We service jet engines while they hang on the wing. Looking inside today means a stiff borescope or taking the engine down, so we want a soft, battery-powered inchworm robot that crawls over the blades and inspects them.

1. We need 50 a year.
2. Standing ready to crawl, it fits in 140 mm length, 35 mm width and 50 mm height. It weighs no more than 75 g.
3. It crawls on smooth, lightly dusty blades of titanium, nickel alloy or ceramic-coated metal: level, sloping, and up and down vertical faces. It works in hollows down to 200 mm radius.
4. One foot alone holds five times the robot's weight, payload included.
5. It steers 25 degrees each way and lifts its nose 25 degrees.
6. It runs for 0.4 hours on a charge and covers at least 3 m in that time.
7. It can carry a further sensor of 5 g at the nose.
8. It sends a lit live picture by radio at 4 frames a second or more, detects gas, and measures the thickness of the ceramic coating.
9. Its outside is soft, so that a bump does not harm a blade.
10. If the radio link or the power fails, it stays where it is. We must be able to pull it out by a line, with 10 N.
11. Our own shop can change the battery without soldering, and can replace a pump or valve.
12. Aim for a unit cost under 1,500 USD, and no more than 10,000 USD for all tooling together.

## Design

**1. What one step must do**

Three metres in 0.4 h is 2.1 mm/s. A 15 mm step every 4.5 s gives 3.3 mm/s, which leaves time for grips that fail and are tried again. At the limits, robot and payload weigh 80 g, or 0.78 N, so one foot must hold 3.9 N.

**2. Feet for metal that no magnet holds**

Magnets do not hold on titanium or ceramic, and dust clogs sticky pads. Suction suits smooth blades. At -20 kPa, 3.9 N needs 196 mm², a circle of 16 mm. I take a 21 mm lip, 19.8 mm inside: 308 mm² × 0.02 MPa = 6.2 N, with something left for curved surfaces. The cups are silicone of 25 Shore A, and each has a 20 µm filter.

**3. One tube stretches, steers and lifts**

- Screws and hinges would need three more motors, although the feet need a pump anyway, and would put hard parts between the feet.
- Three separate air tubes in a round bundle are the nearer rival. In a bundle of the full 35 mm each is 16 mm across. With 1 mm walls they take 478 mm² of air section, and leave only a 2.5 mm gap in the middle for hose and wires.
- One 22 mm tube with three webs has 3 × 64 = 192 mm² and a 5 mm duct, for 40 % of that air.

One web points down, so one chamber lies along the back and two along the belly. All three together extend the tube; left against right steers; back against belly pitches. At 40 kPa, 5.9 mm off the axis, pitch has 64 × 0.04 × 5.9 = 15 N mm, and steering 13 N mm.

The stroke stretches the 45 mm between the plugs' spigots by 33 %. At 34 kPa the push is 6.5 N on about 115 mm² of silicone, or 0.057 MPa. That calls for a very soft grade, 10 Shore A, with about 0.17 MPa secant modulus.

**4. Keeping pressure from swelling the tube or closing the duct**

The wall is 1 mm under the grooves. Its hoop stress would be 0.034 × 9.2 / 1 = 0.31 MPa, far above what so soft a wall can carry without ballooning. Aramid thread in 23 grooves, and on both plug necks, takes that load. The rings are closed, because a single helix would twist the nose at each stroke. An open steel coil keeps the duct from being crushed, and a slack aramid cord, potted at both ends, stops the stroke.

**5. One pump for push and grip**

The pump draws from a vacuum gallery and delivers into a pressure gallery. An intake valve opens at -20 kPa and a relief valve at +50 kPa, so it works against 70 kPa at most; the chosen 1 W pump is rated for 80. One stroke needs about 7 ml of free air in 3 s, or 2.3 ml/s. The pump gives 8.3 ml/s in free flow, but near the end of the stroke it has 54 of its 80 kPa between the ports, and then perhaps 8.3 × (1 - 54/80) = 2.7 ml/s; the filling time is to be tested.

Five solenoid valves serve two feet and three chambers. One shared foot valve would be cheaper, but releasing one foot would release the other. Each foot has its own valve and check valve, and without power it stays joined to the vacuum side.

**6. An air block with no seam between pressure and vacuum**

A milled block needs plugged cross-drillings, and a glued pair of plates can leak between the galleries. At 50 a year I print the manifold in one piece, in heat-resistant resin. The 14 seats for O-rings and check valves are drilled and reamed, since a printed bore is too rough and too small to seal. A laser-cut 5052 aluminium plate, 1 mm thick, keeps valves and pump in place with 0.2 mm end play.

**7. The weight goes behind, and the body leans**

The air unit is far heavier than the nose, so it rides in the tail and the nose stays light enough to lift. The pod then overhangs the rear foot. With the body level, its belly would lie 0.5 mm below the surface. Raising the axis by 3 degrees towards the tail lifts the belly 5 mm clear.

**8. A nose that opens on a slope**

Front plug and cap meet on a 40 degree seam. The main board lies along it, open for soldering until the cap goes on. A printed bracket backs camera and lamp, so wiping does not push them in. Bare, the hard lens would stand 0.3 mm out of the silicone and meet a blade first. The cap, of 25 Shore A like the cups, therefore has a soft rim that ends 0.6 mm past the lens and 1.2 mm past the lamp, and a lip round the nose plug. The rim's mouth is flared and leaves the view free to 59 degrees off the axis. The coating coil sits in the front cup on three hard feet 1.0 mm above the free lip. The cup's ribs stand at 1.4 mm, so the coil lands first and reads from a constant height.

**9. Power and moving leads**

The average draw is 0.37 A at 3.7 V. A 150 mAh cell of 30 × 20 × 4 mm lies on the back under one elastic band. The supply lead is 70 mm long and bows sideways, to allow for stroke and bending together. The link wires lie coiled in the duct, and the front foot's air tube stretches with the body.

**10. Tooling for fifty**

Eight silicone shapes need moulds. Even at 2,000 USD each, injection tools would cost 16,000, over the limit. Printed or milled moulds filled by hand may cost 1,000 each, as the two covers of point 9 need moulds too; quotes have to confirm that. The pod is two halves and a dome, so that each leaves its mould.

**Making**

- Body, plugs, cap, pod pieces and cups: silicone, moulded by hand.
- Sensing skin: silicone film, engraved and cut by laser; its channel is filled with conductive ink.
- Manifold and camera bracket: printed resin.
- Boards: FR4.
- Bought: pump, valves, sensors, cell, camera, coil, connectors, tube, thread.

**Assembly and service**

1. Thread liner and foot tube, link wires and stop cord through the body. Fill each plug's pocket, bond the plug in while the paste is wet, and tie the rings.
2. Build and test the air unit, push it into the rear plug, and connect its three plugs.
3. Fit coil, cups and filters.
4. Seat the main board, lay on the skin, solder every lead, and bond the cap on.
5. Set the dome, push on the pressure loop, and close the pod halves.
6. Add the cell, the band and its two plugs.

For service, slit the pod's seams. With the pressure loop pulled off, and three plugs and four screws out, the drive board lifts off and valves and pump pull out. Glue the seams again afterwards.

**Check against the brief**

1. 50 a year: met by hand moulding and printing. Eleven castings each, with the two covers of point 9, make 550 a year, about one a week from each mould and two from the cup's.
2. Size: met, 127 × 30 × 43 mm over the air loop, against 140 × 35 × 50. Mass: about 65 g estimated against 75, or 68 with the cell's cover and the reserve cell of points 9 and 10, and somewhat more with the larger cell of point 6; to be weighed.
3. Level ground, slopes, and vertical faces nose up, climbing or backing down: to be tested, with dust and on all three blade materials. Crossing a slope steeper than about 30 degrees: missed. On a vertical face the released tail weighs on the body sideways with about 0.43 N × 60 mm = 26 N mm, against 13 from steering. A cure needs more than twice the steering moment, as bending the body takes a share too, so a wider body and more air for each step, which isn't cheap. I therefore ask the buyer: may it work steeper slopes only straight up and back down? Overhead it can only hold on, for the same reason. Hollow of 200 mm: clear by only 0.1 mm once the rear cup is drawn down (5.4 - 1.4 - 3.9); to be tested.
4. Holding: met for a straight pull on a flat surface, 6.2 N against 0.69 N, nine times. Along a vertical face, five times the weight needs a friction coefficient of 0.56; that, levering loads and curves are to be tested.
5. Steering and lift: designed for 30 degrees each; to be tested.
6. Run time: 150 / 370 = 0.405 h, with no margin, and only if the cell yields its whole rated charge at 2.5 C. Once worn it won't, so a larger cell is needed; its size, and what its weight takes from the lift, are to be worked out and the run tested. Distance: 320 steps × 15 mm = 4.8 m without slip; to be tested.
7. Payload: 5 g adds 3.5 N mm at the body's rear end. Nose, cell and body already weigh on it with about 8, which leaves little of the 15 N mm for bending the body itself; to be tested. The nose has no mount or lead for this sensor yet; both must be drawn.
8. Picture: 160 × 160 pixels × 8 bit × 4 = 0.8 Mbit/s, to be tested inside an engine. Gas and coating readings: to be tested.
9. Soft outside: missed at the cell and at the supply plug with its socket, which lie hard and bare on the outside. At the nose, the cap's rim meets a blade 0.6 mm before the lens does. Under the 1 N or so at which the body bows aside, its edge of 12 mm², with 4.6 mm of silicone of about 0.9 MPa behind it, gives way by 1 / 12 / 0.9 × 4.6 = 0.4 mm, so the lens stays clear. The coil's three feet are hard too; marks on coatings to be tested. Cell and supply plug need silicone covers that slip off. A cover that is open below doesn't grip the cell, and a closed one lifts it off the body; how the band then holds both, and how a cover grips plug and socket, has to be worked out. The cell's cover, about 1 g, takes 0.4 of the 3.5 N mm that point 7 leaves for bending the body; the lift is to be tested with it on.
10. Holding when the radio link fails: to be tested. Holding without power: missed. The check valves keep the vacuum only until it leaks away; time to be tested. After that it drops off a steep blade, so the drive board needs a small plug-in reserve cell, charged before the run, to keep the pump drawing and a loose foot shut off. At 0.35 A for pump, controller and one valve, 60 mAh last 10 minutes; whether that outlasts a retrieval, and whether the cell finds room in the tail, is to be checked. It adds about 2 g there, and the cups resist the line for longer: 10 N drags both only up to a friction coefficient of (10 - 0.7) / 12.4 = 0.75; to be tested. Silicone on clean metal can exceed that, so the line should first let air into the cups, by a device still to be worked out. Line: 10 N on the strop's 38 mm² of bedding is 0.27 MPa; to be tested, as is the stop cord, which has to drag a front foot that still grips.
11. Service: met for the cell, if spare cells come with both leads and plugs fitted. Pump and valves can be changed, at the price of cutting and regluing the pod.
12. Cost: not costed. Parts and labour against 1,500 USD, and all tooling against 10,000, must be priced before release. Hand-filled moulds, the one-piece manifold and bought air parts serve it.

Three more points stay open. The mass behind the rear foot can let the tail settle on its belly when that foot is released. It then slides along as the body shortens; whether the back chamber can press the cup flat again for its next grip is to be tested. So soft a body bows aside under an end load of perhaps 1 N, far below the 6.5 N of its chambers, so a front foot that drags can spoil a step; to be tested. And the two six-pole plugs of the drive board fit each other's sockets: swapped, they work the wrong valves, so one pair needs another number of poles.

I haven't yet built the larger cell of point 6, the sensor's mount and lead of point 7, the covers of point 9, the reserve cell and the cups' air release of point 10 and the unlike plugs into the model that follows, and I won't release it without them. Point 3 holds it up too, until the buyer has answered.

design.py (build123d, millimetres) builds the pieces and their assembly, and ends with product, the parts list, where each made piece names the folder of its shop programs. Its other words: bodies: what moves as one, the first standing still; joins: how the copies of a body hold; joints: a tree, each at 0 in the pose drawn; lifted: off the floor for this move; springs: their two ends; cables: drawn only; order: each copy with the way it comes from, and how far; show: about six seconds of the product at work; flexes: a piece that bends as the hinge; slings: cloth or cord fast to two bodies; bends: pressed aside as the other moves; in_place: wound, tied or threaded where it sits; yearly: how many are made in a year; spec: the ratings, loads, sizes and flows of such a product; turn: leaves its place by turning; drives: what moves each axis; tools: tool points with their payload. Part 1 of 2:

FILE: design.py
"""An untethered soft crawler that inspects jet engines.

A ribbed silicone tube with three air chambers lies between a nose and a rear pod, each on a suction cup.
It stands on a level surface with its nose to -x, so its left is -y. Heights of nose, body and pod count from the body's axis.
"""

import functools
import math

from build123d import *


NOSE_X = 20  # rear face of the nose: origin of the front pieces
COLLAR_X = 75  # front face of the collar: origin of the rear pieces
FRONT_H, TILT = 15, 3
GLUE = 0.1  # bond line
GRIP = 0.2  # by which silicone is drawn into what it grips, a side: twice what a mould strays
PLAY = 0.2  # across a printed socket that is sealed with adhesive
STROKE, STEER, PITCH = 15, 30, 30

# Ribbed body
BODY_D = 22
ROOT_D = 20.4
BORE_D = 18.4
RIB_PITCH = 2.3
RIBS = 23
GROOVE_W = 1
COLLAR_RIBS, COLLAR_ROOT_D = 5, 21.2  # the ribs run on, shallower, over the collar
BODY_L = RIBS * RIB_PITCH
NECK_L = (COLLAR_X - NOSE_X - BODY_L) / 2  # on each plug
WEBS, WEB_T = 3, 2  # one points down, so one chamber lies along the back and two along the belly
DUCT_D, DUCT_WALL = 5, 1
LINER_WIRE, LINER_BED = 0.2, 0.6  # the spring that keeps the duct open, and how deep its ends lie in the pottings
SPIGOT_L = 4
POTTING_D, POTTING_L, POTTING_R, LINK_GAP = 6, 2.5, 1.6, 0.6  # a pocket in each plug's inner face, and how far off the axis it holds cord and wires
DAM_T, DAM_HOLE_D, DAM_SLOT_W = 1.5, 2.3, 1.3  # the pocket's floor, with a keyhole for foot tube and link wires
LINK_TURNS, LINK_R = 8, 2  # the link wires' coil in the duct
CORD_WAVES, CORD_SWING, CORD_R = 3, 135, 1.35  # the stop cord's slack, which equals the stroke
THREAD_D = 0.4
LEAD_IN, SMALL_LEAD_IN = 0.4, 0.3

# Sensing skin on the right side of the back
SKIN_T, SKIN_ARC, SKIN_TURN = 0.5, 45, 48  # thickness; degrees that it spans; degrees from the top to its middle
SKIN_X0, SKIN_X1 = 18, 80
TRACK_ARC, TRACK_END, TRACK_W, TRACK_DEEP = 20, 9, 0.45, 0.3  # the hairpin channel for the conductive ink: degrees between its legs
TRACK_START, TRACK_BED = 1, 2  # where the legs begin, and how far a bare lead lies in the ink of each

# Suction cup
LIP_D, LIP_T = 21, 0.6
CUP_NECK_D, CUP_CONE_H, CUP_H = 13, 4.4, 5.5
CUP_HOLLOW_D, CUP_HOLLOW_H, CUP_ROOF_H = 11.2, 2.6, 3.4
STEM_D, STEM_L = 6, 3
CUP_RIBS, CUP_RIB_W, CUP_RIB_L, CUP_RIB_H = 6, 1, 2.2, 1.4  # the last is their height over the lip
SEAT_RELIEF_D = 13.4  # round the front cup's neck
FRONT_CUP_X, REAR_CUP_X = -8, 6.6
CUP_SPAN = COLLAR_X + REAR_CUP_X - NOSE_X - FRONT_CUP_X
SURFACE = dict(x_dir=(math.cos(math.radians(TILT)), 0, -math.sin(math.radians(TILT))), z_dir=(math.sin(math.radians(TILT)), 0, math.cos(math.radians(TILT))))
FRONT_FOOT = Plane((FRONT_CUP_X, 0, -FRONT_H), **SURFACE)  # each lip's plane, in its plug's coordinates
REAR_FOOT = Plane((REAR_CUP_X, 0, -FRONT_H - CUP_SPAN * math.tan(math.radians(TILT))), **SURFACE)
FILTER_D, FILTER_L = 3, 1.5
COIL_D, COIL_BORE, COIL_H = 10.4, 4.4, 1  # the coating probe in the front cup, and the height of its feet over the lip
COIL_FEET, COIL_FOOT_D, COIL_FOOT_H, COIL_FOOT_R = 3, 1.6, 0.3, 3.8
COIL_LEAD_Y, COIL_GLAND_D, COIL_GLAND_L = 4.2, 1.7, 1.5

# Air tube 2 x 1 on barbs of 1.3
TUBE_D, TUBE_BORE, TUBE_BEND = 2, 1, 6
BARB_D, BARB_BORE, BARB_SEAT, BARB_OUT, BARB_RIDGE = 1.3, 0.9, 2, 3, 0.08

# Nose: x, half width, bottom, top, widest line, fullness below, fullness above
NOSE_ROWS = [
    (-17.7, 5.2, -5.6, -2.2, -3.9, 2.4, 2.2, 0),
    (-16.5, 6.8, -6.4, 0.2, -3.1, 2.4, 2.2, 0),
    (-14, 8.5, -7.3, 4.2, -1.9, 2.4, 2.2, 0),
    (-11, 9.8, -8.4, 7.5, -1, 2.4, 2.1, 0),
    (-7, 10.7, -9.8, 9.8, -0.3, 2.2, 2, 0),
    (-2, 11, -11, 11, 0, 2, 2, 0),
]
RING_L = -NOSE_ROWS[-1][0]
NOSE_WALL = 1.2
SLOPE, SLOPE_Z = 40, 6.5  # the seam between front plug and nose cap, which lets the board in, and its height at the nose's rear face
SLOPE_PLANE = Plane((0, 0, SLOPE_Z), x_dir=(math.cos(math.radians(SLOPE)), 0, math.sin(math.radians(SLOPE))), z_dir=(-math.sin(math.radians(SLOPE)), 0, math.cos(math.radians(SLOPE))))
BOARD_T = 0.8
MAIN_OUTLINE = [(-3.6, 8.4), (-12.6, 8.4), (-17, 5.8)]  # half of the main board, on the slope
MAIN_LEDGE, MAIN_ROOM = 0.7, 1.2
CAMERA_X, CAMERA_Z = -14, -0.9  # front of its body
CAMERA_W, CAMERA_T, LENS_D, LENS_L = 5, 1.5, 4, 4
LAMP_Y, LAMP_Z, LAMP_D, LAMP_L, LAMP_FLANGE_D, LAMP_FLANGE_T = 4.2, -2.6, 2, 3.4, 2.6, 0.6
RIM_OUT, LENS_RIM_D, JACK_RIM_D = 0.6, 6, 4  # the cap's soft rims: how far they stand out past lens and nose plug
BRACKET_T, BRACKET_CHEEK, BRACKET_TOP = 1.2, 0.7, 1  # the wall behind camera and lamp
BRACKET_PINS, BRACKET_PIN_D = [(-15.4, -1.6), (-15.4, 1.6)], 1  # holes in the main board
SUPPLY_HOLE, VENT_HOLE = (-13.6, -4.8), (-9, 0)  # on the slope
NOSE_JACK_D, NOSE_JACK_H, NOSE_JACK_L, NOSE_JACK_OUT = 2.6, 2.8, 3, 0.8  # the cell's socket, sunk in the cap, and its height over the slope
CELL_PADS, CAMERA_PADS, LAMP_PADS = (-15, -5), (-13.3, 0), (-13.9, LAMP_Y - 0.3)  # on the main board's upper face
COIL_PADS, LINK_PADS, SKIN_PADS = (-13, 6.2), (-5.3, 0), (-5.2, 6)  # likewise
SKIN_PAD_PITCH, SKIN_WIRE_D, COIL_WIRE_D = 0.9, 0.2, 0.3
WIRE_HOLE_D = 1.4
VENT_D, VENT_L, VENT_H = 2, 0.8, 6.8  # the gas sensor's membrane and its height over the slope

# Collar and rear pod
COLLAR_L, LAP_L, LAP_D = 14, 3.5, 19.6
POD_ROWS = [
    (14, 11, -11, 11, 0, 2, 2, 0),
    (15.5, 12, -11.7, 11.5, -0.2, 2.2, 2.3, 0),
    (17.5, 13.6, -12.5, 12.4, -0.6, 2.5, 2.8, 0),
    (20, 14.6, -13.3, 14, -1.2, 2.7, 3.4, 0),
    (23, 15, -14, 16.3, -1.8, 2.8, 3.4, 0),
    (26, 15, -14.4, 18, -2, 2.8, 3.2, 0),
    (30, 15, -14.8, 18.9, -2, 2.8, 3.1, 0),
    (34, 15, -15, 18, -2, 2.7, 3.2, 0),
    (38, 15, -15.2, 14.8, -2, 2.6, 3.4, 0.06),
    (42, 15, -15.4, 11.2, -2.2, 2.5, 3, 0.12),
    (46, 14.2, -15.5, 8.5, -3, 2.4, 2.6, 0.18),
    (49.5, 11.6, -15.3, 6.7, -4, 2.3, 2.3, 0.22),
    (51, 9, -14.8, 5.9, -4.4, 2.2, 2.2, 0.23),
    (51.8, 6, -13.8, 5.3, -4.5, 2.2, 2.2, 0.23),
]
POD_WALL = 1.3
TONGUE_T, TONGUE_L = 0.6, 1  # along the right half's seam
DECK_Z = 13.2  # the halves' rim and the drive board's underside; the pod is two halves and a dome, to leave its moulds
EYE_X, EYE_Z, EYE_R, STROP_D = 44.8, 12.2, 1.6, 0.8  # the aramid strop's eye, for a retrieval line
STROP_EXIT = [(46.4, 0, 6.4), (45.3, 0, 10.2)]  # its way through the seam
WAY_TURN, WAY_W, WAY_DEEP = 45, 1.8, 1.6  # degrees off the top at which link wires (right) and strop (left) leave the rear plug
ANCHOR_R, ANCHOR_D, ANCHOR_L = 7.2, 2, 6  # the hole in which the strop's knot is bedded
BREATHER_Z, BREATHER_D = -3, 2
SADDLE_X, SADDLE_W, SADDLE_Z = 43.5, 2, -10.8  # under the pump's head

# Manifold, valves and pump: places are (y, z)
PLATE_X, PLATE_T = COLLAR_L + LAP_L, 8.5
VALVE_X = PLATE_X + PLATE_T
PLATE_W, PLATE_H, PLATE_R, PLATE_EDGE = 24, 20.2, 6, 1.5
AIR_D, TAP_D, KNEE_D = 1.1, 0.9, 1.3  # passages, the sensors' branches, and where two meet
LAYER_X, KNEE_X = PLATE_X + 2.1, VALVE_X - 3.7  # the galleries' plane, and where a passage turns off a valve's socket
NIPPLE_D, NIPPLE_L, PASSAGE_D = 2.4, 3, 2
FEED_DUCT_D, TUBE_BOSS_D, TUBE_BOSS_L = 4.4, 2.9, 1.5  # round the front foot's barb
VALVE_D, VALVE_L = 7, 14
NOZZLE_D, NOZZLE_L, NOZZLE_PITCH, NOZZLE_BORE = 2.2, 2.2, 3.6, 0.8
RING_CORD, RING_GROOVE, RING_GAP = 0.6, 0.8, 0.43  # every O-ring lies in a groove, fills 82 % of it and is squeezed by 28 % in the reamed seat
SOCKET_D, NOZZLE_RING_AT = 2.4, 1.35  # reamed, for nozzles and check valves alike; a nozzle has 0.2 of room, and its O-ring takes up the error in pitch
CHAMBER_VALVES = [(2 * NOZZLE_PITCH * k, 3.5) for k in (1, -1, 0)]  # right, left, back
FOOT_VALVES = [(9.5 * side, -3.4) for side in (1, -1)]  # front, rear
CHAMBER_FEEDS, CHAMBER_WORKS = [[(y + way * side * NOZZLE_PITCH / 2, z) for (y, z), side in zip(CHAMBER_VALVES, (1, -1, 1))] for way in (-1, 1)]
FOOT_FEEDS, FOOT_WORKS = [[(y, z + way * NOZZLE_PITCH / 2) for y, z in FOOT_VALVES] for way in (-1, 1)]
CHAMBER_PORTS, FOOT_PORTS = [(6.3, 0), (-6.3, 0), (NOZZLE_PITCH / 2, 6)], [(0, 0), (0, -5.5)]
FOOT_KNEE, VACUUM_KNEE, VACUUM_RISER = (7.3, -2.6), (6.5, -7.9), (-10.3, 3.5)
SLEEVE_CHECK_D, SLEEVE_CHECK_L, DUCKBILL_D, DUCKBILL_L = 2.7, 1, 1.3, 1.4
CHAMBER_CHECK_X = VALVE_X - NOZZLE_L - 0.3 - DUCKBILL_L - SLEEVE_CHECK_L  # floors of the sockets that hold a check valve
FOOT_CHECK_X = VALVE_X - NOZZLE_L - 0.1 - SLEEVE_CHECK_L
WORK_X = VALVE_X - NOZZLE_L - 0.2  # floor of the others
CARTRIDGE_D, CARTRIDGE_L, BOSS_D, BOSS_X = 3, 3.5, 4.4, 21.4
INLET = (7.6, -8.9)  # the pump's suction line on the right, the intake valve on the left
INTAKE_X = VALVE_X - 2
END_PLAY = 0.2  # behind valves and pump, so that the retainer always seats on the manifold
SPINE_Z, LOOP_X, SPINE_END = 9.4, 33.5, VALVE_X + VALVE_L + END_PLAY
RISER_Z, RISER_L = SPINE_Z + 1, 9  # the loop's barb, which stands out of the dome
PUMP_X, PUMP_Z = 22, -6.4
MOTOR_D, MOTOR_L, HEAD_D, HEAD_L = 10, 13.5, 12, 11.5
CRADLE_WALL, CRADLE_L = 0.7, 6
OUTLET_X, LUG_L = 45.5, 4
LUG_X = SPINE_END - END_PLAY - LUG_L
RETAINER_T, RETAINER_RIM, RETAINER_VENT_D = 1, 2.6, 2
RETAINER_SCREW, BOARD_SCREW = (3.7, 8.1), (28.4, 3.7)  # the second is (x, y)
SCREW_D, SCREW_L, SCREW_HEAD_D, SCREW_HEAD_H, SCREW_HOLE_D = 1.6, 4, 3.2, 1.3, 1.8  # ISO 7045
INSERT_D, INSERT_L, INSERT_BOSS_L = 2.6, 3, 4.4
SENSOR_X, SENSOR_PITCH = 24.2, 4.6
SENSOR_W, SENSOR_T, SENSOR_D, SENSOR_H = 2.8, 0.9, 2.4, 2  # ILPS28QSW
RING_SEAT_D, RING_BOSS, SENSOR_RING_AT = 2.7, 2.4, 1.45
RING_SEAT_Z, RING_SEAT_L = DECK_Z - SENSOR_T - 0.05, 1.4  # its mouth and depth
DRILL_TIP = 0.3  # height of a drill's cone, in diameters
SENSOR_YS = [(k - 1.5) * SENSOR_PITCH for k in range(4)]  # vacuum gallery, then the left, back and right chambers
LOOP_PEAK, LOOP_KNEE, LOOP_R = 27.2, 4.6, 1.9  # corners of the white loop, and its radius at the crown

# Drive board
DRIVE_X0, DRIVE_X1, DRIVE_CORNER = 21.5, 38.5, 2
DRIVE_FRONT_W, DRIVE_W, DRIVE_REAR_W = 8.6, 11.2, 8.4  # half widths
DRIVE_X = (DRIVE_X0 + DRIVE_X1) / 2
RISER_HOLE_D = 1.7
HARNESS_AT, LINK_AT = (32, 7.8), (33.8, 3.85)  # JST SUR, six poles on each side and two for the link
HARNESS_POLES, LINK_POLES, POLE_PITCH = 6, 2, 0.8
LINK_TURN = 180  # the link socket lies with its pole 1, the enable, to the rear
JST_END, JST_W, JST_H, PLUG_OUT = 1.1, 2.2, 1.8, 0.8
SUPPLY_PAD_X, PAD_PITCH = 28.6, 1.25

# Cell, band and supply lead
CELL_X, CELL_L, CELL_W, CELL_T, CELL_R = 31, 30, 20, 4, 1.6
TAPE_T, TAPE_LAP, TAPE_END = 0.15, 2.5, 3.5
BAND_X, BAND_D, BAND_LEAN, BAND_SINK = 24.8, 2, 7, 0.5  # it settles between the first ribs
LEAD_X, LEAD_Z, LEAD_RISE = 23, 16.1, 13  # where the supply lead enters the dome
LEAD_D, WIRE_D = 0.7, 0.4
SLEEVE_D, SLEEVE_IN, SLEEVE_OUT = 2, 2.4, 3.8
JACK_L, JACK_W, JACK_H, JACK_OUT = 3.2, 3.8, 2.3, 1.4  # two poles at 1.25
SPLICE_L, SPLICE_D = 4.5, 1.8
SPLICE_PLANE = Plane((80.5, 6, 19.4), x_dir=(0, 0, 1), z_dir=(0.7, -0.7, 0))  # the lead bows out to the right, which gives it slack
LEAD_PLANE = Plane((LEAD_X, 0, LEAD_Z), x_dir=(0, 1, 0), z_dir=(-math.cos(math.radians(LEAD_RISE)), 0, math.sin(math.radians(LEAD_RISE))))

FROM_BASE = (Align.CENTER, Align.CENTER, Align.MIN)
FROM_TOP = (Align.CENTER, Align.CENTER, Align.MAX)


def rod(a, b, d):
    """A round bar, or the tool for a hole, from a to b."""
    a, b = Vector(a), Vector(b)
    return Solid.make_cylinder(d / 2, (b - a).length, Plane(a, z_dir=b - a))


def along_x(x0, x1, place, d):
    return rod((x0, *place), (x1, *place), d)


def flip(place):
    return (-place[0], place[1])


def both(place):
    return [place, flip(place)]


def section(row, past=None):
    """The outline of one row; with past only its right half, closed that far beyond the middle."""
    x, half, z0, z1, mid, below, above, lean = row
    spot = lambda y, z: Vector(x + lean * z, y, z)

    def flank(side):
        points = []
        for k in range(13):
            c, s = math.sin(k * math.pi / 12), -math.cos(k * math.pi / 12)
            n, high = (above, z1 - mid) if s > 0 else (below, mid - z0)
            r = (abs(c) ** n + abs(s) ** n) ** (-1 / n)
            points.append(spot(side * half * c * r, mid + high * s * r))
        step = half * math.pi / 12
        return Edge.make_spline(points, [Vector(0, side * step, 0), Vector(0, -side * step, 0)], parameters=list(range(13)), scale=False)

    if past is None:
        return Wire([flank(1), flank(-1)])
    corners = [spot(0, z1), *([spot(-past, z1), spot(-past, z0)] if past else []), spot(0, z0)]
    return Wire([flank(1), *(Edge.make_line(a, b) for a, b in zip(corners, corners[1:]))])


def spread(rows, count):
    """The rows at even steps, on curves that never overshoot them."""
    steps = [math.hypot(b[0] - a[0], max(abs(v - u) for u, v in zip(a[1:4], b[1:4]))) for a, b in zip(rows, rows[1:])]
    rates = [[(v - u) / h for u, v in zip(a, b)] for a, b, h in zip(rows, rows[1:], steps)]
    slopes = [rates[0], *([2 * p * q / (p + q) if p * q > 0 else 0 for p, q in zip(a, b)] for a, b in zip(rates, rates[1:])), rates[-1]]
    out = []
    for i in range(count):
        s, k = i * sum(steps) / (count - 1), 0
        while k < len(steps) - 1 and s > steps[k]:
            s, k = s - steps[k], k + 1
        t, h = s / steps[k], steps[k]
        out.append([(1 + 2 * t) * (1 - t) ** 2 * a + t * (1 - t) ** 2 * h * p + t * t * (3 - 2 * t) * b + t * t * (t - 1) * h * q for a, b, p, q in zip(rows[k], rows[k + 1], slopes[k], slopes[k + 1])])
    return out


def flowing(rows, count, past=None):
    """A smooth solid through the rows."""
    return Solid.make_loft([section(row, past) for row in spread(rows, count)])


def inset(rows, wall):
    """The rows of the room behind a wall."""
    out = []
    for k, row in enumerate(rows):
        a, b = rows[max(k - 1, 0)], rows[min(k + 1, len(rows) - 1)]
        thick = [wall * min(math.hypot(1, (b[i] - a[i]) / (b[0] - a[0])), 1.7) for i in (1, 2, 3)]
        out.append((row[0], row[1] - thick[0], row[2] + thick[1], row[3] - thick[2], *row[4:]))
    return out


def hose(path):
    """The air tube laid along a path."""
    with BuildPart() as tube:
        with BuildSketch(Plane(path @ 0, z_dir=path % 0)):
            Circle(TUBE_D / 2)
            Circle(TUBE_BORE / 2, mode=Mode.SUBTRACT)
        sweep(path=path)
    return tube.part


def chambers(gap=0):
    """The three air chambers between the webs, round the duct."""
    with BuildSketch() as rooms:
        Circle(BORE_D / 2 - gap)
        with PolarLocations(BORE_D / 4, WEBS, start_angle=-90):
            Rectangle(BORE_D / 2, WEB_T + 2 * gap, mode=Mode.SUBTRACT)
        Circle(DUCT_D / 2 + DUCT_WALL + gap, mode=Mode.SUBTRACT)
        fillet(rooms.vertices(), 0.8 - gap)
    return rooms.sketch


def grooves(count, root_d):
    """Closed grooves round x, one in each pitch from x = 0 on, with round roots and eased shoulders."""
    root, deep, w = root_d / 2, (BODY_D - root_d) / 2, GROOVE_W / 2
    with BuildPart() as rings:
        with BuildSketch(Plane.XZ):
            with BuildSketch(mode=Mode.PRIVATE) as groove:
                with BuildLine():
                    flank = [(0.3, root + 0.3 * deep), (w, root + 0.75 * deep), (w + 0.5, root + deep + 0.1)]
                    Spline(*[flip(p) for p in reversed(flank)], (0, root), *flank)
                    Polyline(flank[-1], (flank[-1][0], BODY_D), (-flank[-1][0], BODY_D), flip(flank[-1]))
                make_face()
            with Locations(*[((k + 0.5) * RIB_PITCH, 0) for k in range(count)]):
                add(groove.sketch)
        revolve(axis=Axis.X)
    return rings.part


@functools.cache
def ribbed_bar():
    with BuildPart() as bar:
        add(along_x(0, BODY_L, (0, 0), BODY_D))
        add(grooves(RIBS, ROOT_D), mode=Mode.SUBTRACT)
    return bar.part


def body_cores(x0, x1):
    """The room in the body from x0 to x1: the chambers and the duct."""
    with BuildPart() as cores:
        with BuildSketch(Plane.YZ.offset(x0)):
            add(chambers())
            Circle(DUCT_D / 2)
        extrude(amount=x1 - x0)
    return cores.part


def make_ribbed_body():
    """Silicone of 10 Shore A. All chambers at 34 kPa stretch it by the stroke. It bends away from the fuller ones: the chamber on its back presses a free cup down."""
    with BuildPart() as body:
        add(ribbed_bar())
        add(body_cores(-1, BODY_L + 1), mode=Mode.SUBTRACT)
    return body.part


def make_hoop_thread():
    """A closed, knotted ring in each groove and on each plug's neck. Rings keep the body from swelling and, having no lead, put no twist on it."""
    with BuildPart() as rings:
        with BuildSketch(Plane.XZ):
            with Locations(*[(x, (ROOT_D + THREAD_D) / 2) for x in (-NECK_L / 2, *((k + 0.5) * RIB_PITCH for k in range(RIBS)), BODY_L + NECK_L / 2)]):
                Circle(THREAD_D / 2)
        revolve(axis=Axis.X)
    return rings.part


def make_duct_liner():
    """An open coil that stretches with the body and bears the chambers' pressure, so that tube, wires and cord lie loose. Drawn as a plain tube"""
    return disc(DUCT_D, BODY_L + 2 * LINER_BED, DUCT_D - 2 * LINER_WIRE)


def make_potting():
    """Silicone paste in a plug's pocket. It anchors the liner, the stop cord's knot and the link wires; the foot tube, waxed beforehand, slides through it."""
    with BuildPart() as potting:
        Cylinder(POTTING_D / 2 - 0.02, POTTING_L, align=FROM_TOP)
        Hole(TUBE_D / 2 + GLUE)
        with Locations((0, -POTTING_R), (LINK_GAP / 2, POTTING_R), (-LINK_GAP / 2, POTTING_R)):
            Hole(WIRE_D / 2 + 0.03)
        with BuildSketch():
            Circle(DUCT_D / 2 + 0.02)
            Circle(DUCT_D / 2 - LINER_WIRE - 0.02, mode=Mode.SUBTRACT)
        extrude(amount=-LINER_BED, mode=Mode.SUBTRACT)
    return potting.part


def hairpin(deep):
    """The skin's track, from its outer face down."""
    middle, first, last = (BODY_D + SKIN_T) / 2, (SKIN_ARC - TRACK_ARC) / 2, (SKIN_ARC + TRACK_ARC) / 2
    wide, leg = math.degrees(TRACK_W / middle), (TRACK_START, SKIN_X1 - SKIN_X0 - TRACK_END)
    with BuildPart() as track:
        for (x0, x1), start, arc in ((leg, first, 0), (leg, last, 0), ((leg[1] - TRACK_W, leg[1]), first, TRACK_ARC)):
            with BuildSketch(Plane.XZ.rotated((start - wide / 2, 0, 0))):
                with Locations(((x0 + x1) / 2, middle + SKIN_T / 2 - deep / 2)):
                    Rectangle(x1 - x0, deep)
            revolve(axis=Axis.X, revolution_arc=arc + wide)
    return track.part


def make_skin():
    """Silicone film of Shore 00-30, with a channel for the ink."""
    length = SKIN_X1 - SKIN_X0
    with BuildPart() as skin:
        with BuildSketch(Plane.XZ):
            with Locations((length / 2, (BODY_D + SKIN_T) / 2)):
                Rectangle(length, SKIN_T)
        revolve(axis=Axis.X, revolution_arc=SKIN_ARC)
        add(hairpin(TRACK_DEEP), mode=Mode.SUBTRACT)
    return skin.part


def make_skin_ink():
    """About 800 ohm at rest, and more when it is stretched or touched."""
    return hairpin(TRACK_DEEP)


def spigots(way):
    """The neck and the three spigots with which a plug enters the body, from x = 0 toward way."""
    with BuildPart() as end:
        with BuildSketch(Plane.YZ):
            Circle(ROOT_D / 2)
        extrude(amount=way * NECK_L)
        with BuildSketch(Plane.YZ):
            add(chambers(GLUE))
        extrude(amount=way * (NECK_L + SPIGOT_L))
        tips = end.faces().filter_by(Plane.YZ).group_by(Axis.X)[-1 if way > 0 else 0]
        chamfer(tips.edges(), LEAD_IN)
    return end.part


def potting_pocket(way):
    """In a plug's inner face, with the keyhole through its floor."""
    floor = way * (NECK_L - POTTING_L)
    with BuildPart() as pocket:
        add(along_x(floor, way * (NECK_L + 1), (0, 0), POTTING_D))
        with BuildSketch(Plane.YZ.offset(floor)):
            Circle(DAM_HOLE_D / 2)
            SlotCenterPoint((0, POTTING_R / 2), (0, POTTING_R), DAM_SLOT_W)
        extrude(amount=-way * (DAM_T + 0.2))
    return pocket.part


def upright(foot, z0, z1, d):
    """A bar that stands square on a lip's plane."""
    return rod(foot.from_local_coords((0, 0, z0)), foot.from_local_coords((0, 0, z1)), d)


def cored(foot, z0, z1, d, y=0):
    """A bar through a cup's seat, from z0 to z1 above it. It is square to the body's axis, as the mould's slide runs."""
    seat = foot.from_local_coords((0, y, CUP_H))
    return rod(seat + (0, 0, z0), seat + (0, 0, z1), d)


def under_seat(foot, d, depth):
    return split(cored(foot, -depth, 1, d), foot.offset(CUP_H), Keep.BOTTOM, Mode.PRIVATE)


def stem_socket(foot):
    return upright(foot, CUP_H - 1, CUP_H + STEM_L, STEM_D + 2 * GLUE)


def main_outline(grow=0):
    with BuildSketch() as outline:
        Polygon(*MAIN_OUTLINE, *[(x, -y) for x, y in reversed(MAIN_OUTLINE)], align=None)
        fillet(outline.vertices(), 1)
        if grow:
            offset(amount=grow)
    return outline.sketch


@functools.cache
def nose_body():
    return flowing(NOSE_ROWS, 12)


@functools.cache
def front_plug_blank():
    with BuildPart() as blank:
        add(nose_body())
        add(upright(FRONT_FOOT, CUP_H - 1, CUP_H + 4.5, CUP_NECK_D))
        split(bisect_by=SLOPE_PLANE, keep=Keep.BOTTOM)
        add(along_x(-RING_L, 0, (0, 0), BODY_D + 0.04))
        add(spigots(1))
        add(under_seat(FRONT_FOOT, SEAT_RELIEF_D, CUP_H), mode=Mode.SUBTRACT)
    return blank.part


def board_seat():
    """Recess for the main board, room for its lower parts, and the well in which the tube turns down to the cup."""
    stem, dam = FRONT_FOOT.from_local_coords((0, 0, CUP_H + STEM_L - 0.2)), NECK_L - POTTING_L - DAM_T
    ledge = SLOPE_PLANE.offset(-BOARD_T) * main_outline(-MAIN_LEDGE)
    with BuildPart() as seat:
        extrude(ledge, amount=MAIN_ROOM, dir=-SLOPE_PLANE.z_dir)
        split(bisect_by=Plane.YZ.offset(dam), keep=Keep.BOTTOM)  # its upper wall stands upright, to leave the mould
        with BuildSketch(SLOPE_PLANE.offset(-BOARD_T)):
            add(main_outline(-GRIP))
        extrude(amount=BOARD_T + 0.3)
        with BuildSketch(Plane.XZ):
            Polygon((stem.X - 1.4, stem.Z), (stem.X + 1.8, stem.Z), (dam, -2), (dam, 2.4), (stem.X - 1.4, -2.4), align=None)
        extrude(amount=TUBE_D, both=True)
    return seat.part


def front_foot_core():
    """Socket for the cup's stem, and the hole for the coil's lead."""
    with BuildPart() as core:
        add(stem_socket(FRONT_FOOT))
        add(cored(FRONT_FOOT, -1, FRONT_H - CUP_H - 1.6, WIRE_HOLE_D, COIL_LEAD_Y))
    return core.part


def make_front_plug():
    with BuildPart() as plug:
        add(front_plug_blank())
        add([board_seat(), front_foot_core(), potting_pocket(1)], mode=Mode.SUBTRACT)
    return plug.part


@functools.cache
def cap_room():
    rows = inset(NOSE_ROWS, NOSE_WALL)[2:]
    return flowing([(CAMERA_X, *rows[0][1:]), *rows[1:-1], (-RING_L + 0.5, *rows[-1][1:])], 8)


def cap_front_holes():
    mouth = Solid.make_cone(LENS_D / 2 - 2 * GRIP, LENS_D / 2 + RIM_OUT, 1.5 * RIM_OUT, Plane((CAMERA_X - LENS_L, 0, CAMERA_Z), z_dir=(-1, 0, 0)))  # keeps the rim out of the picture
    return [mouth, along_x(CAMERA_X - 6, CAMERA_X + 0.5, (0, CAMERA_Z), LENS_D - 2 * GRIP), along_x(CAMERA_X - 6, CAMERA_X + 0.5, (LAMP_Y, LAMP_Z), LAMP_D - 2 * GRIP)]


def cap_top_holes():
    """Start, end and diameter of the holes for the cell's socket and the gas vent."""
    holes = [(SUPPLY_HOLE, NOSE_JACK_D - 2 * GRIP), (VENT_HOLE, VENT_D - 2 * GRIP)]
    return [(SLOPE_PLANE.from_local_coords((*at, 9)), SLOPE_PLANE.from_local_coords((*at, 2)), d) for at, d in holes]


def skin_notch():
    """Lets the skin's leads in under the cap's rim, so that they are soldered before it goes on."""
    with BuildPart() as notch:
        with BuildSketch(Plane.XY.rotated((-SKIN_TURN, 0, 0)).offset(BODY_D / 2 - 3)):
            with Locations((-RING_L, 0)):
                SlotOverall(2 * WIRE_HOLE_D, WIRE_HOLE_D)
        extrude(amount=4)
    return notch.part


def soft_rims():
    """They meet a blade before lens, lamp and nose plug do."""
    foot, edge = [SLOPE_PLANE.from_local_coords((*SUPPLY_HOLE, h)) for h in (4, NOSE_JACK_H + NOSE_JACK_L + NOSE_JACK_OUT + RIM_OUT)]
    return [along_x(CAMERA_X - LENS_L - RIM_OUT, CAMERA_X - 0.5, (0, CAMERA_Z), LENS_RIM_D), rod(foot, edge, JACK_RIM_D)]


def make_nose_cap():
    with BuildPart() as cap:
        add(nose_body())
        split(bisect_by=SLOPE_PLANE, keep=Keep.TOP)
        add(soft_rims())
        add(cap_room(), mode=Mode.SUBTRACT)
        add([*cap_front_holes(), skin_notch(), *(rod(*hole) for hole in cap_top_holes())], mode=Mode.SUBTRACT)
    return cap.part


def make_main_board():
    with BuildPart() as board:
        with BuildSketch():
            add(main_outline())
            with Locations(*BRACKET_PINS):
                Circle(BRACKET_PIN_D / 2, mode=Mode.SUBTRACT)
        extrude(amount=BOARD_T)
    return board.part


def make_camera_bracket():
    """Pinned and bonded on the main board. Camera and lamp bear on it, so that wiping them doesn't push them in."""
    face, back, cheek = CAMERA_X + LAMP_FLANGE_T, CAMERA_X + CAMERA_T + BRACKET_T, CAMERA_W / 2 + PLAY / 2 + BRACKET_CHEEK
    floor = SLOPE_PLANE.from_local_coords((MAIN_OUTLINE[-1][0] + 2 * GRIP, 0))
    with BuildPart() as bracket:
        for y0, y1, top, end in ((-cheek, cheek, BRACKET_TOP, back), (0, LAMP_Y + LAMP_FLANGE_D / 2, LAMP_Z + LAMP_FLANGE_D / 2 + 0.2, face + BRACKET_T + 0.3)):
            with BuildSketch(Plane.XZ.offset(-y0)):
                Polygon((floor.X, floor.Z), (end, SLOPE_Z + end * math.tan(math.radians(SLOPE))), (end, top), (face, top), (face, floor.Z + 0.5), align=None)
            extrude(amount=y0 - y1)
        with BuildSketch(Plane.YZ.offset(CAMERA_X)):  # the camera's pocket
            with Locations((0, CAMERA_Z)):
                RectangleRounded(CAMERA_W + PLAY / 2, CAMERA_W + PLAY / 2, 0.8)
        extrude(amount=CAMERA_T, mode=Mode.SUBTRACT)
        add(along_x(CAMERA_X, back, (LAMP_Y, LAMP_Z), 1.2), mode=Mode.SUBTRACT)  # for the lamp's leads
        with BuildSketch(SLOPE_PLANE):
            with Locations(*BRACKET_PINS):
                Circle((BRACKET_PIN_D - PLAY) / 2)
        extrude(amount=-BOARD_T)
    return bracket.part


def make_camera():
    with BuildPart() as camera:
        Box(CAMERA_W, CAMERA_W, CAMERA_T, align=FROM_TOP)
        fillet(camera.edges().filter_by(Axis.Z), 0.8)
        Cylinder(LENS_D / 2, LENS_L, align=FROM_BASE)
        chamfer(camera.edges().sort_by(Axis.Z)[-1], LEAD_IN)
        with Locations((0, 0, LENS_L)):
            Cone(0.7, 1.2, 0.3, align=FROM_TOP, mode=Mode.SUBTRACT)  # aperture
    return camera.part


def make_lamp():
    with BuildPart() as lamp:
        Cylinder(LAMP_D / 2, LAMP_L, align=FROM_BASE)
        fillet(lamp.edges().sort_by(Axis.Z)[-1], 0.45 * LAMP_D)
        Cylinder(LAMP_FLANGE_D / 2, LAMP_FLANGE_T, align=FROM_TOP)
    return lamp.part


def disc(d, length, bore=0):
    with BuildPart() as piece:
        Cylinder(d / 2, length, align=FROM_BASE)
        if bore:
            Hole(bore / 2)
    return piece.part


def make_gas_vent():
    return disc(VENT_D, VENT_L)


def make_coating_coil():
    """Potted hard. The vacuum draws its three feet onto the coating before the cup's ribs land, so it always reads from the same height."""
    with BuildPart() as coil:
        with BuildSketch(Plane.XY.offset(COIL_FOOT_H)):
            Circle(COIL_D / 2)
            Circle(COIL_BORE / 2, mode=Mode.SUBTRACT)
        extrude(amount=CUP_ROOF_H - COIL_H - COIL_FOOT_H)
        with PolarLocations(COIL_FOOT_R, COIL_FEET):
            Cylinder(COIL_FOOT_D / 2, COIL_FOOT_H, align=FROM_BASE)
        with Locations((0, COIL_LEAD_Y, CUP_ROOF_H - COIL_H)):  # the gland of its leads, which plugs the hole in the cup
            Cylinder(COIL_GLAND_D / 2, COIL_GLAND_L, align=FROM_BASE)
        chamfer(coil.edges().sort_by(Axis.Z)[-1], SMALL_LEAD_IN)
    return coil.part


def make_filter():
    return disc(FILTER_D, FILTER_L)


def gland_hole():
    return rod((0, COIL_LEAD_Y, CUP_ROOF_H), (0, COIL_LEAD_Y, CUP_H), COIL_GLAND_D - 2 * GRIP)


def make_cup():
    """Silicone of 25 Shore A. At -20 kPa it holds 6 N, ten times the robot's weight. The ribs keep its roof off the surface.

    The front one grips the coating coil in its roof; on the rear one the plug's seat shuts the hole for the coil's leads.
    """
    lip, stem, bore, seat, recess = LIP_D / 2, STEM_D / 2, TUBE_D / 2 + 0.02, FILTER_D / 2 - GRIP, COIL_D / 2 - GRIP
    top = CUP_H + STEM_L
    with BuildPart() as cup:
        with BuildSketch(Plane.XZ):
            with BuildLine():
                Polyline((recess, CUP_ROOF_H), (recess, CUP_HOLLOW_H), (CUP_HOLLOW_D / 2, CUP_HOLLOW_H), (lip - LIP_T, 0), (lip, 0), (lip, LIP_T))
                SagittaArc((lip, LIP_T), (CUP_NECK_D / 2, CUP_CONE_H), 0.3)
                Polyline((CUP_NECK_D / 2, CUP_CONE_H), (CUP_NECK_D / 2, CUP_H), (stem, CUP_H), (stem, top - LEAD_IN), (stem - LEAD_IN, top), (bore, top),
                         (bore, CUP_ROOF_H + FILTER_L), (seat, CUP_ROOF_H + FILTER_L), (seat, CUP_ROOF_H), (recess, CUP_ROOF_H))
            make_face()
        revolve(axis=Axis.Z)
        with BuildSketch(Plane.XY.offset(CUP_RIB_H)):
            with PolarLocations(COIL_D / 2 + GRIP + CUP_RIB_L / 2, CUP_RIBS):
                SlotOverall(CUP_RIB_L, CUP_RIB_W)
        extrude(amount=CUP_HOLLOW_H - CUP_RIB_H + 0.05)
        add(gland_hole(), mode=Mode.SUBTRACT)
    return cup.part


def on_way(side, x, r):
    """A point on the link wires' way (side 1) or the strop's (side -1), r off the axis."""
    return Vector(x, side * r * math.sin(math.radians(WAY_TURN)), r * math.cos(math.radians(WAY_TURN)))


def way(side, *corners):
    """A slot along that way, through corners (x, r)."""
    with BuildPart() as slot:
        with BuildSketch(Plane.XZ.rotated((-side * WAY_TURN, 0, 0))):
            Polygon(*corners, align=None)
        extrude(amount=WAY_W / 2, both=True)
    return slot.part


@functools.cache
def rear_plug_blank():
    with BuildPart() as blank:
        add(along_x(0, COLLAR_L, (0, 0), BODY_D))
        add(grooves(COLLAR_RIBS, COLLAR_ROOT_D), mode=Mode.SUBTRACT)
        add(along_x(COLLAR_L, PLATE_X, (0, 0), LAP_D))
        chamfer(blank.edges().sort_by(Axis.X)[-1], LEAD_IN)
        add(upright(REAR_FOOT, CUP_H, CUP_H + 7, CUP_NECK_D))
        add(spigots(-1))
    return blank.part


def rear_passages():
    """The chambers' feeds, the duct, the rear foot's line, the link wires' groove and the strop's anchor hole."""
    end, floor, rim = PLATE_X + 1, PLATE_X - WAY_DEEP, LAP_D / 2 - 1
    with BuildPart() as passages:
        add([along_x(-NECK_L - SPIGOT_L - 1, end, place, PASSAGE_D) for place in CHAMBER_PORTS])
        add(along_x(POTTING_L + DAM_T - NECK_L, end, (0, 0), FEED_DUCT_D))
        add(along_x(REAR_CUP_X + 0.5, end, FOOT_PORTS[1], PASSAGE_D))
        add(way(1, (floor, 0), (end, 0), (end, rim), (floor, rim)))
        add(rod(on_way(-1, PLATE_X - ANCHOR_L, ANCHOR_R), on_way(-1, end, ANCHOR_R), ANCHOR_D))
    return passages.part


def rear_foot_core():
    with BuildPart() as core:
        add(stem_socket(REAR_FOOT))
        add(cored(REAR_FOOT, 0, FOOT_PORTS[1][1] + 1.4 - REAR_FOOT.origin.Z - CUP_H, PASSAGE_D + 0.4))
    return core.part


def make_rear_plug():
    with BuildPart() as plug:
        add(rear_plug_blank())
        add([rear_passages(), rear_foot_core(), potting_pocket(-1)], mode=Mode.SUBTRACT)
    return plug.part


def loop_path():
    with BuildLine(Plane.XZ) as path:
        corners = [(LOOP_X, RISER_Z + RISER_L - BARB_OUT), (LOOP_X, LOOP_PEAK), (OUTLET_X, LOOP_KNEE), (OUTLET_X, PUMP_Z + HEAD_D / 2 + 0.5)]
        FilletPolyline(*corners, radius=[LOOP_R, 2 * LOOP_R])
    return path.wire()


def loop_holes():
    peak, knee = Vector(LOOP_X, 0, LOOP_PEAK), Vector(OUTLET_X, 0, LOOP_KNEE)
    return [rod((LOOP_X, 0, DECK_Z + 2), (LOOP_X, 0, LOOP_PEAK - 6), TUBE_D + 2 * GLUE), rod(peak + (knee - peak) * 0.4, peak + (knee - peak) * 0.9, TUBE_D + 2 * GLUE)]


def pod_room_rows(wall=POD_WALL):
    end = POD_ROWS[-1]
    return [*inset(POD_ROWS, wall)[2:-2], (end[0] - wall, end[1] + 1.15 * wall, end[2] + 0.45 * wall, end[3] - 0.7 * wall, *end[4:])]


@functools.cache
def pod_blank():
    """The right half of the pod up to its rim."""
    with BuildPart() as blank:
        add(flowing(POD_ROWS, 24, past=0))
        split(bisect_by=Plane.XY.offset(DECK_Z), keep=Keep.BOTTOM)
    return blank.part


def seam_step(gap=0):
    """The right half's tongue, before it is hollowed; with a gap, the left half's rebate for it."""
    rows = spread(pod_room_rows(POD_WALL - TONGUE_T - gap), 20)
    belly, back = [[(row[0] + row[7] * row[k], row[k]) for row in rows] for k in (2, 3)]
    with BuildPart() as step:
        with BuildSketch(Plane.XZ):
            with BuildLine():
                Spline(*belly)
                Spline(*back)
                Line(belly[0], back[0])
                Line(belly[-1], back[-1])
            make_face()
        extrude(amount=TONGUE_L + gap, both=True)
        split(bisect_by=Plane.XY.offset(DECK_Z + gap), keep=Keep.BOTTOM)
    return step.part


@functools.cache
def pod_hollow():
    with BuildPart() as hollow:
        add(flowing(pod_room_rows(), 20, past=2 * TONGUE_L))
        with BuildPart(mode=Mode.SUBTRACT):  # the saddle under the pump
            with Locations((SADDLE_X, 0, SADDLE_Z)):
                Box(SADDLE_W, 40, 10, align=FROM_TOP)
            add(along_x(SADDLE_X - 2, SADDLE_X + 2, (0, PUMP_Z), HEAD_D), mode=Mode.SUBTRACT)
        add(along_x(COLLAR_L - 1, PLATE_X + 0.5, (0, 0), LAP_D + 2 * GLUE))
        add(along_x(POD_ROWS[-3][0] - 2, POD_ROWS[-1][0] + 2, (0, BREATHER_Z), BREATHER_D))
        add([loop_holes()[1], rod(*STROP_EXIT, WIRE_HOLE_D)])
    return hollow.part


def make_right_pod_half():
    with BuildPart() as half:
        add(pod_blank())
        add(seam_step())
        add(pod_hollow(), mode=Mode.SUBTRACT)
    return half.part


def make_left_pod_half():
    with BuildPart() as half:
        add(pod_blank())
        add(seam_step(GLUE), mode=Mode.SUBTRACT)
        add(pod_hollow(), mode=Mode.SUBTRACT)
        mirror(about=Plane.XZ, mode=Mode.REPLACE)
    return half.part


@functools.cache
def dome_blank():
    with BuildPart() as blank:
        add(flowing(POD_ROWS, 24))
        split(bisect_by=Plane.XY.offset(DECK_Z), keep=Keep.TOP)
    return blank.part


def drive_outline(grow=0):
    half = (DRIVE_X1 - DRIVE_X0) / 2
    with BuildSketch() as outline:
        with BuildLine():
            for s in (1, -1):
                ThreePointArc((-half, s * DRIVE_FRONT_W), (0, s * DRIVE_W), (half, s * DRIVE_REAR_W))
            Line((-half, DRIVE_FRONT_W), (-half, -DRIVE_FRONT_W))
            Line((half, DRIVE_REAR_W), (half, -DRIVE_REAR_W))
        make_face()
        fillet(outline.vertices(), DRIVE_CORNER)
        if grow:
            offset(amount=grow)
    return outline.sketch


@functools.cache
def dome_hollow():
    """The room over the drive board, and the rebate by which the dome sits on the board. Its rim runs all round."""
    with BuildPart() as hollow:
        add(flowing(pod_room_rows(), 20))
        split(bisect_by=Plane.XY.offset(DECK_Z + BOARD_T / 2), keep=Keep.TOP)
        with BuildSketch(Plane.XY.offset(DECK_Z + BOARD_T)):
            with Locations((DRIVE_X, 0)):
                add(drive_outline(GLUE))
        extrude(amount=-2 * BOARD_T)
        add(loop_holes())
    return hollow.part


def lead_hole():
    """Start, end and diameter of the hole that grips the supply lead's sleeve."""
    return LEAD_PLANE.from_local_coords((0, 0, SLEEVE_OUT)), LEAD_PLANE.from_local_coords((0, 0, -SLEEVE_IN - 2)), SLEEVE_D - 2 * GRIP


def make_dome():
    with BuildPart() as dome:
        add(dome_blank())
        add([dome_hollow(), rod(*lead_hole())], mode=Mode.SUBTRACT)
    return dome.part


def make_drive_board():
    with BuildPart() as board:
        with BuildSketch():
            add(drive_outline())
            with Locations((LOOP_X - DRIVE_X, 0)):
                Circle(RISER_HOLE_D / 2, mode=Mode.SUBTRACT)
            with Locations(*[(BOARD_SCREW[0] - DRIVE_X, side * BOARD_SCREW[1]) for side in (1, -1)]):
                Circle(SCREW_HOLE_D / 2, mode=Mode.SUBTRACT)
        extrude(amount=BOARD_T)
    return board.part


def galleries():
    """The passages that lie in one plane across the manifold."""
    lines = [
        [CHAMBER_FEEDS[0], CHAMBER_FEEDS[1]], [CHAMBER_FEEDS[2], (-1.2, 7)],  # pressure gallery, and its branch to the spine
        [FOOT_FEEDS[0], VACUUM_KNEE, flip(VACUUM_KNEE), FOOT_FEEDS[1], (VACUUM_RISER[0], -3.8), VACUUM_RISER],  # vacuum gallery
        [FOOT_KNEE, (3, FOOT_KNEE[1]), FOOT_PORTS[0]],  # front foot
        [flip(FOOT_KNEE), (-3, FOOT_KNEE[1]), FOOT_PORTS[1]],  # rear foot
    ]
    with BuildPart() as passages:
        with BuildSketch(Plane.YZ.offset(LAYER_X)):
            for line in lines:
                for a, b in zip(line, line[1:]):
                    SlotCenterPoint((Vector(a) + Vector(b)) / 2, b, AIR_D + 0.1)
        extrude(amount=AIR_D / 2, both=True)
    return passages.part


def passages():
    """The bores that join galleries, sockets, ports and sensors: each is its diameter and its corners."""
    at = lambda x, place: (x, *place)
    tip, spine, back_knee = PLATE_X - NIPPLE_L, (0, SPINE_Z - 0.2), (LAYER_X + 1.2, *CHAMBER_PORTS[2])
    seats = [(SENSOR_X, y, RING_SEAT_Z - RING_SEAT_L - 0.1) for y in SENSOR_YS]
    return [
        (AIR_D, at(LAYER_X, (-1.2, 7)), at(KNEE_X, spine), at(SPINE_END - 1, spine)),  # from the pump's delivery
        *[(AIR_D, at(LAYER_X, place), at(VALVE_X, place)) for place in CHAMBER_FEEDS + FOOT_FEEDS],
        *[(AIR_D, at(VALVE_X, work), at(KNEE_X, work), at(LAYER_X, port), at(tip, port)) for work, port in zip(CHAMBER_WORKS[:2], CHAMBER_PORTS)],
        (AIR_D, at(WORK_X - 0.2, CHAMBER_WORKS[2]), back_knee, at(tip, CHAMBER_PORTS[2])),
        *[(AIR_D, at(VALVE_X, work), at(KNEE_X, work), at(LAYER_X, knee)) for work, knee in zip(FOOT_WORKS, both(FOOT_KNEE))],
        *[(AIR_D, at(LAYER_X, port), at(tip, port)) for port in FOOT_PORTS],
        *[(AIR_D, at(LAYER_X, knee), at(KNEE_X + 0.4, inlet), at(VALVE_X + 1, inlet)) for knee, inlet in zip(both(VACUUM_KNEE), both(INLET))],  # to the pump, and from the intake
        (TAP_D, at(LAYER_X, VACUUM_RISER), at(KNEE_X, (-9.6, 6.2)), seats[0]),
        *[(TAP_D, start, seat) for start, seat in zip((at(KNEE_X, CHAMBER_WORKS[1]), back_knee, at(KNEE_X, CHAMBER_WORKS[0])), seats[1:])],
    ]


def reamed_seats():
    """Mouth, way in, finished diameter and depth of each seat that an O-ring or a check valve seals in."""
    sockets = [(CHAMBER_FEEDS, CHAMBER_CHECK_X), (FOOT_FEEDS, FOOT_CHECK_X), (CHAMBER_WORKS + FOOT_WORKS, WORK_X)]
    return [*[((VALVE_X, *place), (-1, 0, 0), SOCKET_D, VALVE_X - floor) for places, floor in sockets for place in places],
            *[((SENSOR_X, y, RING_SEAT_Z), (0, 0, -1), RING_SEAT_D, RING_SEAT_L) for y in SENSOR_YS]]


def turned_hole(mouth, way_in, *corners):
    """The tool for a stepped hole, through corners (radius, depth)."""
    with BuildPart() as tool:
        with BuildSketch(Plane.XZ):
            Polygon((0, corners[0][1]), *corners, *([(0, corners[-1][1])] if corners[-1][0] else []), align=None)
        revolve(axis=Axis.Z)
    return Plane(mouth, z_dir=way_in).location * tool.part


def insert_places():
    """Mouth and way in of the inserts: two for the drive board, two for the valve retainer."""
    return [*[((BOARD_SCREW[0], side * BOARD_SCREW[1], DECK_Z), (0, 0, -1)) for side in (1, -1)], *[((SPINE_END, *place), (-1, 0, 0)) for place in both(RETAINER_SCREW)]]

def make_manifold():
    """One print, with no seam between pressure and vacuum. Its barbed nipples plug into the rear plug; valves, check valves and pump only push into it."""
    tip, intake, insert = PLATE_X - NIPPLE_L, INTAKE_X + CARTRIDGE_L, (INSERT_D + GLUE) / 2
    with BuildPart() as manifold:
        with BuildSketch(Plane.YZ.offset(PLATE_X)):
            RectangleRounded(PLATE_W, PLATE_H, PLATE_R)
        extrude(amount=PLATE_T)
        chamfer(manifold.faces().sort_by(Axis.X)[0].edges(), PLATE_EDGE)
        for place in CHAMBER_PORTS + FOOT_PORTS[1:]:
            add(Solid.make_cone(PASSAGE_D / 2 + 0.1, NIPPLE_D / 2 + 2 * BARB_RIDGE, NIPPLE_L / 2, Plane((tip, *place), z_dir=(1, 0, 0))))
            add(along_x(tip + NIPPLE_L / 2, PLATE_X, place, NIPPLE_D))
        add(along_x(PLATE_X - TUBE_BOSS_L, PLATE_X, FOOT_PORTS[0], TUBE_BOSS_D))
        add(along_x(BOSS_X, PUMP_X + CRADLE_L, (0, PUMP_Z), MOTOR_D + PLAY + 2 * CRADLE_WALL))  # pump cradle
        add(along_x(BOSS_X, VALVE_X + BARB_SEAT, INLET, BOSS_D))
        add(along_x(BOSS_X, intake, flip(INLET), BOSS_D))
        with BuildSketch(Plane.XY.offset(RING_SEAT_Z)):  # deck for the pressure sensors
            with Locations((SENSOR_X, 0)):
                SlotCenterToCenter(2 * SENSOR_YS[-1], 2 * RING_BOSS, rotation=90)
        extrude(amount=-INSERT_BOSS_L)
        add(along_x(BOSS_X, SPINE_END, (0, SPINE_Z), BOSS_D))  # spine
        add(rod((LOOP_X, 0, SPINE_Z), (LOOP_X, 0, RISER_Z + BARB_SEAT), 3))
        add([rod(mouth, Vector(mouth) + Vector(way_in) * INSERT_BOSS_L, BOSS_D) for mouth, way_in in insert_places()])

        holes = [galleries(), *[way(side, (PLATE_X - 1, ANCHOR_R - 2), (BOSS_X + 1, PLATE_W / 2 + 2), (PLATE_X - 1, PLATE_W / 2 + 2)) for side in (1, -1)]]
        holes += [turned_hole((PUMP_X + CRADLE_L, 0, PUMP_Z), (-1, 0, 0), ((MOTOR_D + PLAY) / 2 + SMALL_LEAD_IN, 0), ((MOTOR_D + PLAY) / 2, SMALL_LEAD_IN), ((MOTOR_D + PLAY) / 2, CRADLE_L))]
        for mouth, way_in, d, depth in reamed_seats():
            holes += [turned_hole(mouth, way_in, (d / 2 + SMALL_LEAD_IN, 0), (d / 2, SMALL_LEAD_IN), (d / 2, depth), (0, depth + d * DRILL_TIP))]
        holes += [along_x(FOOT_CHECK_X - DUCKBILL_L - 0.3, FOOT_CHECK_X, place, DUCKBILL_D + 0.4) for place in FOOT_FEEDS]
        holes += [turned_hole(mouth, way_in, (insert, 0), (insert, INSERT_L), (SCREW_HOLE_D / 2, INSERT_L), (SCREW_HOLE_D / 2, INSERT_L + 0.8)) for mouth, way_in in insert_places()]
        holes += [along_x(PLATE_X - TUBE_BOSS_L, PLATE_X - TUBE_BOSS_L + BARB_SEAT, FOOT_PORTS[0], BARB_D + PLAY), along_x(VALVE_X, VALVE_X + BARB_SEAT, INLET, BARB_D + PLAY)]
        holes += [along_x(INTAKE_X, intake, flip(INLET), CARTRIDGE_D + PLAY / 2), along_x(SPINE_END - CARTRIDGE_L, SPINE_END, (0, SPINE_Z), CARTRIDGE_D + PLAY / 2)]
        holes += [rod((LOOP_X, 0, SPINE_Z - 0.2), (LOOP_X, 0, DECK_Z), TAP_D), rod((LOOP_X, 0, RISER_Z), (LOOP_X, 0, DECK_Z), BARB_D + PLAY)]
        knees = set()
        for d, *corners in passages():
            holes += [rod(a, b, d) for a, b in zip(corners, corners[1:])]
            knees |= set(corners[1:-1])
        for hole in [Pos(knee) * Solid.make_sphere(KNEE_D / 2) for knee in sorted(knees)] + holes:
            add(hole, mode=Mode.SUBTRACT)
    return manifold.part


def make_valve_retainer():
    """Stands just behind the five valves and the pump's lug, keeps them in their sockets and leaves their vents open."""
    slot, side, top = HEAD_D / 2 + PLAY, FOOT_VALVES[0][0] + RETAINER_RIM, RETAINER_SCREW[1] + SCREW_HEAD_D / 2 + 0.4
    right = [(slot, INLET[1] - 1.4), (INLET[0] + 1.8, INLET[1] - 1.4), (side, FOOT_VALVES[0][1] - 1), (side, FOOT_VALVES[0][1] + 1), (CHAMBER_VALVES[0][0] + RETAINER_RIM, 5.4), (RETAINER_SCREW[0] + 1.4, top)]
    with BuildPart() as retainer:
        with BuildSketch() as plate:
            Polygon(*right, *[flip(corner) for corner in reversed(right)], align=None)
            with Locations((0, PUMP_Z - slot)):
                SlotCenterToCenter(2 * slot, 2 * slot, rotation=90, mode=Mode.SUBTRACT)
            with Locations((0, SPINE_Z + 1)):  # the relief valve's vent
                SlotCenterToCenter(2, 2.6, rotation=90, mode=Mode.SUBTRACT)
            fillet(plate.vertices().filter_by(lambda v: abs(v.Y - PUMP_Z) > 0.1 and abs(v.Y - SPINE_Z) > 0.1), 0.6)
            with Locations(*CHAMBER_VALVES, *FOOT_VALVES):
                Circle(RETAINER_VENT_D / 2, mode=Mode.SUBTRACT)
            with Locations(*both(RETAINER_SCREW)):
                Circle(SCREW_HOLE_D / 2, mode=Mode.SUBTRACT)
        extrude(amount=RETAINER_T)
    return retainer.part


def make_screw():
    with BuildPart() as screw:
        Cylinder(SCREW_HEAD_D / 2, SCREW_HEAD_H, align=FROM_BASE)
        fillet(screw.edges().sort_by(Axis.Z)[-1], 0.6)
        Cylinder(SCREW_D / 2, SCREW_L, align=FROM_TOP)
        with BuildSketch(Plane.XY.offset(SCREW_HEAD_H)):  # cross recess
            Rectangle(1.6, 0.4)
            Rectangle(0.4, 1.6)
        extrude(amount=-0.75, mode=Mode.SUBTRACT)
    return screw.part


def make_insert():
    with BuildPart() as insert:
        Cylinder(INSERT_D / 2, INSERT_L, align=FROM_TOP)
        Hole(SCREW_D / 2)
    return insert.part


def ring_groove(seat_d, at):
    """The tool for an O-ring's groove round z, in a plug for that seat."""
    return Pos(0, 0, at - RING_GROOVE / 2) * disc(seat_d, RING_GROOVE, seat_d - 2 * RING_GAP)


def o_ring(seat_d):
    with BuildPart() as ring:
        Torus((seat_d - RING_GAP) / 2, RING_CORD / 2)
    return ring.part


def solenoid_valve():
    """A three-way valve with two nozzles on its face; the third port, a vent, is at its back."""
    with BuildPart() as valve:
        Cylinder(VALVE_D / 2, VALVE_L, align=FROM_BASE)
        chamfer(valve.edges().sort_by(Axis.Z)[-1], 0.6)
        with Locations((0, 0, 4)):  # crimp between valve body and coil
            Torus(VALVE_D / 2 + 0.1, 0.3, mode=Mode.SUBTRACT)
        with GridLocations(NOZZLE_PITCH, 0, 2, 1):
            Cylinder(NOZZLE_D / 2, NOZZLE_L, align=FROM_TOP)
        chamfer(valve.edges().group_by(Axis.Z)[0], 0.2)
        groove = ring_groove(SOCKET_D, -NOZZLE_RING_AT)
        with GridLocations(NOZZLE_PITCH, 0, 2, 1):
            add(groove, mode=Mode.SUBTRACT)
            Cylinder(NOZZLE_BORE / 2, NOZZLE_L, align=FROM_TOP, mode=Mode.SUBTRACT)
        with Locations((0, 0, VALVE_L)):
            Hole(NOZZLE_BORE / 2, 2)
    return valve.part


def make_chamber_valve():
    return solenoid_valve()


def make_foot_valve():
    return solenoid_valve()


def make_valve_ring():
    return o_ring(SOCKET_D)


def make_sensor_ring():
    return o_ring(RING_SEAT_D)


def make_check_valve():
    """Its sleeve seals all round in a reamed socket, squeezed by 0.15 a side, so no stack of lengths counts."""
    with BuildPart() as valve:
        Cylinder(SLEEVE_CHECK_D / 2, SLEEVE_CHECK_L, align=FROM_BASE)
        Cylinder(DUCKBILL_D / 2, DUCKBILL_L, align=FROM_TOP)
        with BuildSketch(Plane.XZ):  # the bill
            for s in (1, -1):
                Polygon((s * 0.15, -DUCKBILL_L), (s, -DUCKBILL_L), (s, -0.2), align=None)
        extrude(amount=1, both=True, mode=Mode.SUBTRACT)
        with Locations((0, 0, SLEEVE_CHECK_L)):
            Hole(NOZZLE_BORE / 2, SLEEVE_CHECK_L + 0.6)
    return valve.part
